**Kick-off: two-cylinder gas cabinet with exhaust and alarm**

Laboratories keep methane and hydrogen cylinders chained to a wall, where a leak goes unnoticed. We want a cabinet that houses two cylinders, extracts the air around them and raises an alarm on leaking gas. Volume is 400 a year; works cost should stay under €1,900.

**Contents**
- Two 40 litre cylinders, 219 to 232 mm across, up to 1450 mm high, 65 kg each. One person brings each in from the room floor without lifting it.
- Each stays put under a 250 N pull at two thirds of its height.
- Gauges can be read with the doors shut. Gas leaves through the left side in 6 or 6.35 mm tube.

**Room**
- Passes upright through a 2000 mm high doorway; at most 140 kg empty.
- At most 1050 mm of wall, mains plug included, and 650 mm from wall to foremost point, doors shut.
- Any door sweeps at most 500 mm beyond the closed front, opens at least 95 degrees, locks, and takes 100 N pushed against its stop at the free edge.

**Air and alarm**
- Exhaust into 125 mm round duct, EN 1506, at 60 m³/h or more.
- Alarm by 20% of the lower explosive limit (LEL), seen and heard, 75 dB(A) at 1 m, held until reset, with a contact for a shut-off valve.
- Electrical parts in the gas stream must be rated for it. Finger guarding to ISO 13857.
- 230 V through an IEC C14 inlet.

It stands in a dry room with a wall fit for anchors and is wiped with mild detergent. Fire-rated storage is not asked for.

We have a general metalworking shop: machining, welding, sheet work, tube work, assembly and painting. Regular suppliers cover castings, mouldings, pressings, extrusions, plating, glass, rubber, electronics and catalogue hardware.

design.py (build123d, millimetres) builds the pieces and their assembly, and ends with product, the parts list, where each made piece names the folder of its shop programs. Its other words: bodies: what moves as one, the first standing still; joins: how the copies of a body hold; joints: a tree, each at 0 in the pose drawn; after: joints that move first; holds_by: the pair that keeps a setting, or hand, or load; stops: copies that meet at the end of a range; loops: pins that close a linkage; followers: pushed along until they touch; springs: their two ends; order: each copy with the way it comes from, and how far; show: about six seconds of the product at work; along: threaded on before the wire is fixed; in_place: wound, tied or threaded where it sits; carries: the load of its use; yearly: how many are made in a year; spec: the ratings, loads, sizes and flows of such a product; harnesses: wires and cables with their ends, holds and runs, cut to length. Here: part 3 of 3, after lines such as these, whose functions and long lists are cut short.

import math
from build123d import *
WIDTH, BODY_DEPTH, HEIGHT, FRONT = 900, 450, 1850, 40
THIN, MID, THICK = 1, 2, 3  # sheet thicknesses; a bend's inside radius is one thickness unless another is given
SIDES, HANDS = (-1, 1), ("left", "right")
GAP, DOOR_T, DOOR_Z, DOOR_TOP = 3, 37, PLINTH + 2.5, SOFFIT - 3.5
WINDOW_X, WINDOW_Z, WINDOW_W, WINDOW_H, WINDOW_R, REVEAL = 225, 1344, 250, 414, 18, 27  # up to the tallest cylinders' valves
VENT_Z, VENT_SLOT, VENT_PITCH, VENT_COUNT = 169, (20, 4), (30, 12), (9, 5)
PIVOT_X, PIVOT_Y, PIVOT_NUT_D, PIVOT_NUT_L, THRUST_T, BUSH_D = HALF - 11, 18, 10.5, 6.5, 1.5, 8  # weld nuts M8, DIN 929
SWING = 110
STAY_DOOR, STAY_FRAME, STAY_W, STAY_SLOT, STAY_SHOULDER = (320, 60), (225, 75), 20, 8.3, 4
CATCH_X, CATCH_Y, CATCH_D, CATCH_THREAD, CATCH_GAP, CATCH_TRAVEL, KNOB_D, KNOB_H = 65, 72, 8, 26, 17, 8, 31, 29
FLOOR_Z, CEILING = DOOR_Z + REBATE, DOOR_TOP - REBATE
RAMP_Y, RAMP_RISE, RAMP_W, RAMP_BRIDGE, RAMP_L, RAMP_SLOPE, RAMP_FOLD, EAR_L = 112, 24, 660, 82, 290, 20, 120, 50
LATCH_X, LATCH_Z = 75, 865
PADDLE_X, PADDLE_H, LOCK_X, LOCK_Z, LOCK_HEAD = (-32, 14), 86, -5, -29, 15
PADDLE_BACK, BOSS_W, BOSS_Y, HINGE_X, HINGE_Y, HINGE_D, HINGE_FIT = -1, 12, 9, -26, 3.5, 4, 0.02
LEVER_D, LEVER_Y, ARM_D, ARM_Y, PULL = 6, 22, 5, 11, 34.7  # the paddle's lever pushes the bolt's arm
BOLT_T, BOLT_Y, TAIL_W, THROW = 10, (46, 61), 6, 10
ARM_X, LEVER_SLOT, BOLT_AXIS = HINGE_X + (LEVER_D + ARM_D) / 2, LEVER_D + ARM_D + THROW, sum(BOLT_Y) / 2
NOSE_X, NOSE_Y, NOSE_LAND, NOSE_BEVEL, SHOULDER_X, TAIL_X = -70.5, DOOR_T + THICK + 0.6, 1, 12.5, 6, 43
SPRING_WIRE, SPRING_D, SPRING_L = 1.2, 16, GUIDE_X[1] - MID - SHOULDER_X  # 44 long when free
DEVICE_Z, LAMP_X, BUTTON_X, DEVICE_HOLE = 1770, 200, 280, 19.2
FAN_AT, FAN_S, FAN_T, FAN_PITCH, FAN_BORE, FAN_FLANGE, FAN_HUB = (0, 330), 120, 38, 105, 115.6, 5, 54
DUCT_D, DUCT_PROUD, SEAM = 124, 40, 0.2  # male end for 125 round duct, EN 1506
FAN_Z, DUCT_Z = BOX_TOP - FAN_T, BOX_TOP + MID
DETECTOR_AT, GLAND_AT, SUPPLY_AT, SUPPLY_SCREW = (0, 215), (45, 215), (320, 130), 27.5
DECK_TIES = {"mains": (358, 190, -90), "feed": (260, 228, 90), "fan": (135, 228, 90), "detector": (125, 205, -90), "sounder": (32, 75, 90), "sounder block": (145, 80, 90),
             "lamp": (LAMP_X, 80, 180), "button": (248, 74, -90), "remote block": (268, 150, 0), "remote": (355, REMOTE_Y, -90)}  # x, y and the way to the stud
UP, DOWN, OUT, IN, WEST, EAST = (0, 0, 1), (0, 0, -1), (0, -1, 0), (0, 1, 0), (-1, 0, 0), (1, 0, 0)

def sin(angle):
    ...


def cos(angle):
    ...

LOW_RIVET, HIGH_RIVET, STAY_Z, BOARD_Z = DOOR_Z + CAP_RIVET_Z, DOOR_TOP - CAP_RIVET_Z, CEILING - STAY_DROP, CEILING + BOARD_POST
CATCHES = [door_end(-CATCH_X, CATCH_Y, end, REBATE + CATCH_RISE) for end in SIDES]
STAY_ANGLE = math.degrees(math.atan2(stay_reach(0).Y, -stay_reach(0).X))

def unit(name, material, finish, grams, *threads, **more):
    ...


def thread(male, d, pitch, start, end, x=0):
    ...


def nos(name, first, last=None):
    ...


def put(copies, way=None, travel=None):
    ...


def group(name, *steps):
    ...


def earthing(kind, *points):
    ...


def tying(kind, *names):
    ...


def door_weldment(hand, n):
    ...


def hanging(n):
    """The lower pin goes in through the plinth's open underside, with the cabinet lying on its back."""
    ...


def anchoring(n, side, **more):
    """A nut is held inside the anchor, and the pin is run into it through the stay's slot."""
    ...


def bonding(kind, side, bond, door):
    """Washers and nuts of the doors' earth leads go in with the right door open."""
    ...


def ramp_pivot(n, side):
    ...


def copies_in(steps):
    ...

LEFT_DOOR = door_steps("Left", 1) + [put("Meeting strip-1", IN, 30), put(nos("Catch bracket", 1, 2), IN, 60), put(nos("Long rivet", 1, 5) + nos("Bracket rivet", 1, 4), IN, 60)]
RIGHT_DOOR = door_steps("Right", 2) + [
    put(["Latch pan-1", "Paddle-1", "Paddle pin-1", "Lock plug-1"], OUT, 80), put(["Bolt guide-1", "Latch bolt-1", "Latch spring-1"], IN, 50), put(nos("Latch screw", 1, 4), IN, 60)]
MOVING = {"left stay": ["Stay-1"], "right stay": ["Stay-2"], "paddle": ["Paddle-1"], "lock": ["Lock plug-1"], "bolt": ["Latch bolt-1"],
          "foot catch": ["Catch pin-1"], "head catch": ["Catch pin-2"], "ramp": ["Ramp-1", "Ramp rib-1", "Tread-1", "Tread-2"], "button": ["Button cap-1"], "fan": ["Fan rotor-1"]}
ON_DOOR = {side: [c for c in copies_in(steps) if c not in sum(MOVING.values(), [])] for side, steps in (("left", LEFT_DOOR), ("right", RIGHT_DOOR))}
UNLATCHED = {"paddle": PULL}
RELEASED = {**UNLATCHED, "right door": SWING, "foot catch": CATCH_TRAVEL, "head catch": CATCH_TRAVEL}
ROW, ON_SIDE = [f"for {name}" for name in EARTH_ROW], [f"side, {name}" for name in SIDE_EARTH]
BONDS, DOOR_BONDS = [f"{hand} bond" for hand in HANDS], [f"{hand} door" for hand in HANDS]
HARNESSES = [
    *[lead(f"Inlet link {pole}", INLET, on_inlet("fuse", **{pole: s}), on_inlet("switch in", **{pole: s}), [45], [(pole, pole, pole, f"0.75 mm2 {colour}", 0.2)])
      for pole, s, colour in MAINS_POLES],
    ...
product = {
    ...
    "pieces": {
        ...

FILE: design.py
        "Gland nut": unit("thin panel nut M12x1.5, hexagon 15, 2.8 thick, brass", "brass", "nickel", 2, thread(False, 12, 1.5, 0, 2.8)),
        "Power supply": unit("enclosed power supply 24 V 25 W, 1.1 A, 78 x 51 x 28", "aluminium", "aluminium", 170, *[thread(False, 3, 0.5, 0, 3.5, s * SUPPLY_SCREW) for s in SIDES]),
        "Supply cover": unit("clip-on terminal cover, 5 poles at 7.62, clear", "PC V0", "clear", 1),
        "Mains inlet": unit("IEC appliance inlet with switch and fuse, C14, 10 A, snap-in, 1 mm", "PA6", "black plastic", 30),
        "Earth tab": unit("earth tab 6.3 x 0.8, M5, bent 45 degrees, tinned brass", "brass", "tin", 1),
        "Tie anchor": unit("cable tie anchor 22 x 10, screw M4, for ties to 4.8 wide, nylon", "PA6 V0", "white plastic", 0.6),
        **{name: {"bought": size} for name, size in {
            "Clinch nut": "CLINCH M5", "Body screw": "ISO7380 M5x8", "Holder screw": "ISO7380 M6x16", "Lock nut": "ISO7040 M6", "Ramp nut": "ISO7040 M8",
            "Window standoff": "STANDOFF M4x10", "Window screw": "ISO7380 M4x8", "Catch nut": "ISO4035 M16x1.5", "Latch screw": "ISO7380 M4x10",
            "Sounder screw": "ISO7380 M4x6", "Fan screw": "ISO7045 M4x45", "Gland": "GLAND M12", "Supply screw": "ISO7045 M3x5", "Earth stud": "STUD M5x12",
            "Small clinch nut": "CLINCH M4", "Guard screw": "ISO7380 M4x8", "Strike stud": "STUD M4x12", "Strike nut": "ISO10511 M4",
            "Board standoff": "STANDOFF M3x10", "Board screw": "ISO7045 M3x8", "Tie stud": "STUD M4x12", "Tie nut": "ISO10511 M4"}.items()},
    },
    "bodies": {"frame": [], "left door": ON_DOOR["left"] + nos("Catch body", 1, 2) + nos("Catch nut", 1, 2) + earthing("washer", "left door") + earthing("nut", "left door"),
               "right door": ON_DOOR["right"] + earthing("washer", "right door") + earthing("nut", "right door"), **MOVING},
    "joins": [
        *[[c, "Floor-1", "weld"] for c in nos("Floor channel", 1, 5) + nos("Ramp lug", 1, 2)],  # channels by spot welds, lugs by fillets, in a jig of the ramp's width
        ["Pivot plate-1", "Plinth-1", "weld"], ["Pivot plate-2", "Header-1", "weld"],  # laser seams, ground flush
        ["Collar tube-1", "Collar flange-1", "weld"], ["Collar flange-1", "Fan box-1", "weld"], ["Fan box-1", "Partition-1", "weld"],  # gas-tight laser seams
        *[[c, "Partition-1", "weld"] for c in nos("Stay anchor", 1, 2)],
        *[[f"Weld nut-{k + 1}", f"Pivot plate-{k // 2 + 1}", "weld"] for k in range(4)],  # projection welds
        *[[a, b, "weld"] for skin, foot, head, reveal, seat in (door_weldment("Left", 1), door_weldment("Right", 2))
          for a, b in ((foot, skin), (head, skin), (reveal, skin), (seat, reveal))],
        # Nuts, standoffs and studs clinch themselves: the sheet flows into their grooves, which are not drawn
        *[[c, on, "press"] for on, copies in {
            "Plinth-1": nos("Clinch nut", 1, 4), "Header-1": nos("Clinch nut", 5, 8) + nos("Clinch nut", 13, 15), "Left side-1": nos("Clinch nut", 9, 10),
            "Right side-1": nos("Clinch nut", 11, 12) + earthing("stud", *ON_SIDE), "Back-1": nos("Clinch nut", 16, 19), "Floor-1": nos("Strike stud", 1, 2),
            "Partition-1": nos("Board standoff", 1, 4) + nos("Small clinch nut", 5, 8) + nos("Strike stud", 3, 4) + earthing("stud", *ROW, *BONDS) + tying("stud", *DECK_TIES),
            "Collar flange-1": nos("Small clinch nut", 1, 4) + tying("stud", "flange"), "Fan box-1": tying("stud", "wall"),
            "Lid-1": earthing("stud", "lid"), "Left liner-1": earthing("stud", "left door"), "Right liner-1": earthing("stud", "right door"),
            "Window seat-1": nos("Window standoff", 1, 8), "Window seat-2": nos("Window standoff", 9, 16)}.items() for c in copies],
        # The bushes are only pushed in: their flanges, between cap and pivot plate, keep them there
        *[[f"Bush-{n}", cap, "press"] for n, cap in enumerate(("Left cap-1", "Right cap-2", "Right cap-1", "Left cap-2"), 1)],
        ["Paddle pin-1", "Latch pan-1", "press"],  # as the latch is sold
        *[[panel, pan, "glue"] for panel in ("Left side-1", "Right side-1") for pan in ("Floor-1", "Partition-1")],  # adhesive sealant along the trays' flanges
        ["Ramp rib-1", "Ramp-1", "weld"],  # fillets along its flange
        *[[c, "Ramp-1", "glue"] for c in nos("Tread", 1, 2)],
        *[[c, "Holder-1", "tie"] for c in nos("Strap", 1, 2)],  # round the web between two slots
        ["Side seal-1", "Left side-1", "glue"], ["Side seal-2", "Right side-1", "glue"], ["Cross seal-1", "Floor-1", "glue"], ["Cross seal-2", "Partition-1", "glue"],
        *[[c, "Left side-1", "snap"] for c in nos("Grommet", 1, 2)], ["Mains inlet-1", "Right side-1", "snap"], ["Supply cover-1", "Power supply-1", "snap"],
    ],
    "joints": [
        {"name": "right door", "type": "hinge", "on": "frame", "moves": "right door", "at": [PIVOT_X, PIVOT_Y, DOOR_Z], "axis": UP, "range": [0, SWING], "after": UNLATCHED},
        {"name": "left door", "type": "hinge", "on": "frame", "moves": "left door", "at": [-PIVOT_X, PIVOT_Y, DOOR_Z], "axis": DOWN, "range": [0, SWING], "after": RELEASED},
        *[{"name": f"{hand} stay", "type": "hinge", "on": f"{hand} door", "moves": f"{hand} stay", "at": [s * STAY_DOOR[0], STAY_DOOR[1], STAY_Z], "axis": UP}
          for hand, s in zip(HANDS, SIDES)],
        {"name": "paddle", "type": "hinge", "on": "right door", "moves": "paddle", "at": [LATCH_X + HINGE_X, HINGE_Y, LATCH_Z], "axis": DOWN, "range": [0, PULL]},
        {"name": "bolt", "type": "slide", "on": "right door", "moves": "bolt", "at": [LATCH_X, BOLT_AXIS, LATCH_Z], "axis": EAST, "range": [0, THROW]},
        {"name": "lock", "type": "hinge", "on": "paddle", "moves": "lock", "at": [LATCH_X + LOCK_X, 0, LATCH_Z + LOCK_Z], "axis": OUT, "range": [0, 90],
         "holds_by": ["Lock plug-1", "Paddle-1"]},
        *[{"name": name, "type": "slide", "on": "left door", "moves": name, "at": list(place.position), "axis": axis, "range": [0, CATCH_TRAVEL],
           "holds_by": [f"Catch pin-{n}", f"Catch body-{n}"]} for n, name, place, axis in zip((1, 2), ("foot catch", "head catch"), CATCHES, (UP, DOWN))],
        {"name": "ramp", "type": "hinge", "on": "frame", "moves": "ramp", "at": [0, RAMP_Y, FLOOR_Z + RAMP_RISE], "axis": EAST, "range": [0, RAMP_FOLD],
         "after": {**RELEASED, "left door": SWING}, "holds_by": ["Friction washer-1", "Ramp-1"]},
        {"name": "button", "type": "slide", "on": "frame", "moves": "button", "at": [BUTTON_X, 0, DEVICE_Z], "axis": IN, "range": [0, 2.5]},
        {"name": "fan", "type": "hinge", "on": "frame", "moves": "fan", "at": [*FAN_AT, FAN_Z], "axis": DOWN},
    ],
    # Shut, the doors lie on the seals; the hard stops are the left door's catch pins and, for the right door, the meeting strip
    "stops": [{"joint": "right door", "at": 0, "between": ["Right liner-1", "Cross seal-2"]}, {"joint": "right door", "at": SWING, "between": ["Stay-2", "Stay pin-4"]},
              {"joint": "left door", "at": 0, "between": ["Left liner-1", "Cross seal-2"]}, {"joint": "left door", "at": SWING, "between": ["Stay-1", "Stay pin-3"]},
              {"joint": "paddle", "at": 0, "between": ["Paddle-1", "Latch pan-1"]}, {"joint": "bolt", "at": THROW, "between": ["Latch bolt-1", "Latch pan-1"]},
              {"joint": "ramp", "at": 0, "between": ["Ramp-1", "Floor-1"]}, {"joint": "ramp", "at": RAMP_FOLD, "between": ["Ramp-1", "Floor-1"]}],
    "loops": [{"type": "slot", "between": [f"{hand} stay", "frame"], "at": [s * STAY_FRAME[0], STAY_FRAME[1], STAY_Z], "axis": UP,
               "along": [-s * cos(STAY_ANGLE), sin(STAY_ANGLE), 0]} for hand, s in zip(HANDS, SIDES)],
    "followers": [{"joint": "bolt", "between": ["Latch bolt-1", "Paddle-1"], "toward": -1}],
    "springs": [{"copy": "Latch spring-1", "from": ["bolt", [LATCH_X + SHOULDER_X, BOLT_AXIS, LATCH_Z]], "to": ["right door", [LATCH_X + SHOULDER_X + SPRING_L, BOLT_AXIS, LATCH_Z]]}],
    # The inlet is earthed to the right side; partition with its collar, supply, lid and doors have earth leads; roof, back, left side and header are bonded to them by the screws of roof and lid, on bare lands
    "harnesses": HARNESSES,
    "order": [
        put("Floor-1"), put(nos("Strike stud", 1, 2), DOWN, 120), put(nos("Floor channel", 1, 5), DOWN, 120), put(nos("Ramp lug", 1, 2), UP, 50),
        put("Strike-1", UP, 50), put(nos("Strike nut", 1, 2), UP, 50),
        group("ramp", put("Ramp-1"), put("Ramp rib-1", OUT, 60), put(nos("Tread", 1, 2), IN, 60)), put("@ramp", UP, 60), *ramp_pivot(1, -1), *ramp_pivot(2, 1),
        group("holder", put("Holder-1"), {"put": nos("Strap", 1, 2), "in_place": "threaded"}),
        group("back", put("Back-1"), put(nos("Clinch nut", 16, 19), DOWN, 20), put(nos("Rail", 1, 2), OUT, 50), put(nos("Rivet", 1, 10), IN, 30), put("@holder", OUT, 50),
              put(nos("Holder screw", 1, 4), OUT, 120), {"put": nos("Lock nut", 1, 2), "path": [[0, 14, 0], [-150, 0, 0]]},
              {"put": nos("Lock nut", 3, 4), "path": [[0, 14, 0], [150, 0, 0]]}),
        {"put": ["@back"], "path": [[0, 0, 12], [0, 400, 0]]},
        group("fan box", put("Fan box-1"), put(tying("stud", "wall"), WEST, 20)),
        group("collar", put("Collar flange-1"), put(nos("Small clinch nut", 1, 4), UP, 20), put(tying("stud", "flange"), DOWN, 20), put("Collar tube-1", UP, 20), put("@fan box", DOWN, 20)),
        group("partition", put("Partition-1"), put(nos("Board standoff", 1, 4) + earthing("stud", *ROW) + tying("stud", *DECK_TIES), DOWN, 30),
              put(nos("Small clinch nut", 5, 8) + nos("Strike stud", 3, 4) + earthing("stud", *BONDS), UP, 80), put(nos("Stay anchor", 1, 2), DOWN, 30), put("@collar", UP, 80),
              put("Gas detector-1", DOWN, 130), put(["Detector nut-1", "Gland-1"], UP, 150), put("Gland nut-1", DOWN, 130),
              put(["Fan frame-1", "Fan rotor-1"], DOWN, 130), put(nos("Fan screw", 1, 4), DOWN, 130),
              *[put(tying(kind, *names), way, 30) for names, way in ((["wall"], EAST), ([*DECK_TIES, "flange"], UP)) for kind in ("anchor", "nut")],
              put(earthing("washer", *ROW) + ["Power supply-1"], UP, 250), put(nos("Supply screw", 1, 2), DOWN, 80), put("Alarm board-1", UP, 250), put(nos("Board screw", 1, 4), UP, 250),
              put(earthing("nut", "for supply"), UP, 80), put(["Guard-1", "Strike-2"], DOWN, 30), put(nos("Guard screw", 1, 4) + nos("Strike nut", 3, 4), DOWN, 30)),
        {"put": ["@partition"], "path": [[0, 0, 12], [0, -500, 0]]}, put(nos("Rivet", 11, 14) + nos("Floor rivet", 1, 4), IN, 30),
        group("left side", put("Left side-1"), put(nos("Clinch nut", 9, 10), DOWN, 20), put(nos("Grommet", 1, 2), WEST, 20)), put("@left side", WEST, 60),
        group("right side", put("Right side-1"), put(nos("Clinch nut", 11, 12), DOWN, 20), put([*earthing("stud", *ON_SIDE), "Mains inlet-1", "Gland-2"], EAST, 50),
              put([*earthing("washer", *ON_SIDE), "Gland nut-2"], WEST, 50), put(earthing("nut", "side, inlet"), WEST, 50)),
        put("@right side", EAST, 60), put(nos("Rivet", 15, 26), IN, 30),
        group("lower plate", put("Pivot plate-1"), put(nos("Weld nut", 1, 2), DOWN, 20)), group("upper plate", put("Pivot plate-2"), put(nos("Weld nut", 3, 4), UP, 20)),
        group("plinth", put("Plinth-1"), put(nos("Clinch nut", 1, 4), OUT, 10), put("@lower plate", UP, 20)),
        put("@plinth", OUT, 30), put(nos("Body screw", 1, 4), IN, 20),
        group("header", put("Header-1"), put(nos("Clinch nut", 5, 8), OUT, 10), put(nos("Clinch nut", 13, 15), DOWN, 20), put("@upper plate", DOWN, 20),
              put(["Sounder base-1", "Sounder horn-1", "Beacon lens-1"], OUT, 20), put(["Alarm lamp-1", "Button body-1", "Button cap-1"], OUT, 50),
              put(nos("Sounder screw", 1, 2) + nos("Panel nut", 1, 2), IN, 60)),
        put("@header", OUT, 30), *[{"put": [f"Body screw-{n}", f"Body screw-{n + 2}"], "path": [[0, 30, 0], [-s * 50, 0, 0], [0, 0, 200]]} for n, s in zip((5, 6), SIDES)],
        put(earthing("nut", "side, partition"), WEST, 30), put(earthing("nut", *ROW[1:]) + ["Supply cover-1"], UP, 250),
        put(nos("Side seal", 1, 2), OUT, 60), put(nos("Cross seal", 1, 2), OUT, 60), put(nos("Thrust washer", 1, 2), OUT, 60),
        group("left door", *LEFT_DOOR), put("@left door", OUT, 150), *hanging(1), *anchoring(1, -1),
        {"put": nos("Catch nut", 1, 2), "path": [[300, 0, 0], [0, -150, 0]]},
        *[{"put": [f"Catch body-{n}", f"Catch pin-{n}"], "path": [[0, 0, -end * 50], [300, 0, 0], [0, -150, 0]]} for n, end in zip((1, 2), SIDES)],
        group("right door", *RIGHT_DOOR), {"put": ["@right door"], "path": [[THROW, 0, 0], [0, -150, 0]]}, *hanging(2),  # it goes straight in with the paddle pulled
        *anchoring(2, 1, aside={c: [0, -500, 0] for c in copies_in(RIGHT_DOOR)}),  # with the right door open
        *[step for kind in ("washer", "nut") for ends in zip(SIDES, BONDS, DOOR_BONDS) for step in bonding(kind, *ends)],  # the right door's own nut goes on last
        put("Roof-1", UP, 80), put(nos("Wall bracket", 1, 2), UP, 60),
        group("lid", put("Lid-1"), put(earthing("stud", "lid"), UP, 20), put(earthing("washer", "lid"), DOWN, 30), put("Earth tab-1", DOWN, 30), put(earthing("nut", "lid"), DOWN, 60)),
        put("@lid", UP, 80), put(nos("Body screw", 9, 19), UP, 70),
    ],
    "show": [{"light": True, "move": {"fan": 720}, "seconds": 0.8, "steady": True}, {"move": {"button": 2.5}, "seconds": 0.3}, {"move": {"button": 0, "paddle": PULL}, "seconds": 0.5},
             {"move": {"right door": SWING}, "seconds": 1.3}, {"move": {"paddle": 0, "head catch": CATCH_TRAVEL}, "seconds": 0.3}, {"move": {"foot catch": CATCH_TRAVEL}, "seconds": 0.3},
             {"move": {"left door": SWING}, "seconds": 1.3}, {"move": {"foot catch": 0, "head catch": 0, "ramp": RAMP_FOLD}, "seconds": 1.3}],
    "carries": [{"on": ["Floor-1"], "newtons": 1500}],  # two full cylinders
    "spec": {"size": [WIDTH, None, HEIGHT + DUCT_PROUD], "volts": 230, "watts": 15, "rpm": 2800, "range_c": [5, 40], "meets": ["CH4", "H2", "air"],
             "mates": [["Collar tube-1", "round duct 125"], ["Mains inlet-1", "IEC C14"], ["Holder-1", "gas cylinder 219 to 232"], ["Wall bracket-1", "wall anchor, 8 mm"]],
             "flows": [{"of": "air", "bar": 0, "in": [-WINDOW_X, THIN / 2, VENT_Z], "out": [*FAN_AT, HEIGHT + DUCT_PROUD - 5], "bore": VENT_SLOT[1]}],
             "loads": [{"on": "Holder-1", "newtons": 600, "way": OUT}],  # with the brackets anchored to a wall
             "work": [{"drive": "paddle", "by": "finger", "out": "bolt", "travel": THROW}]},
}
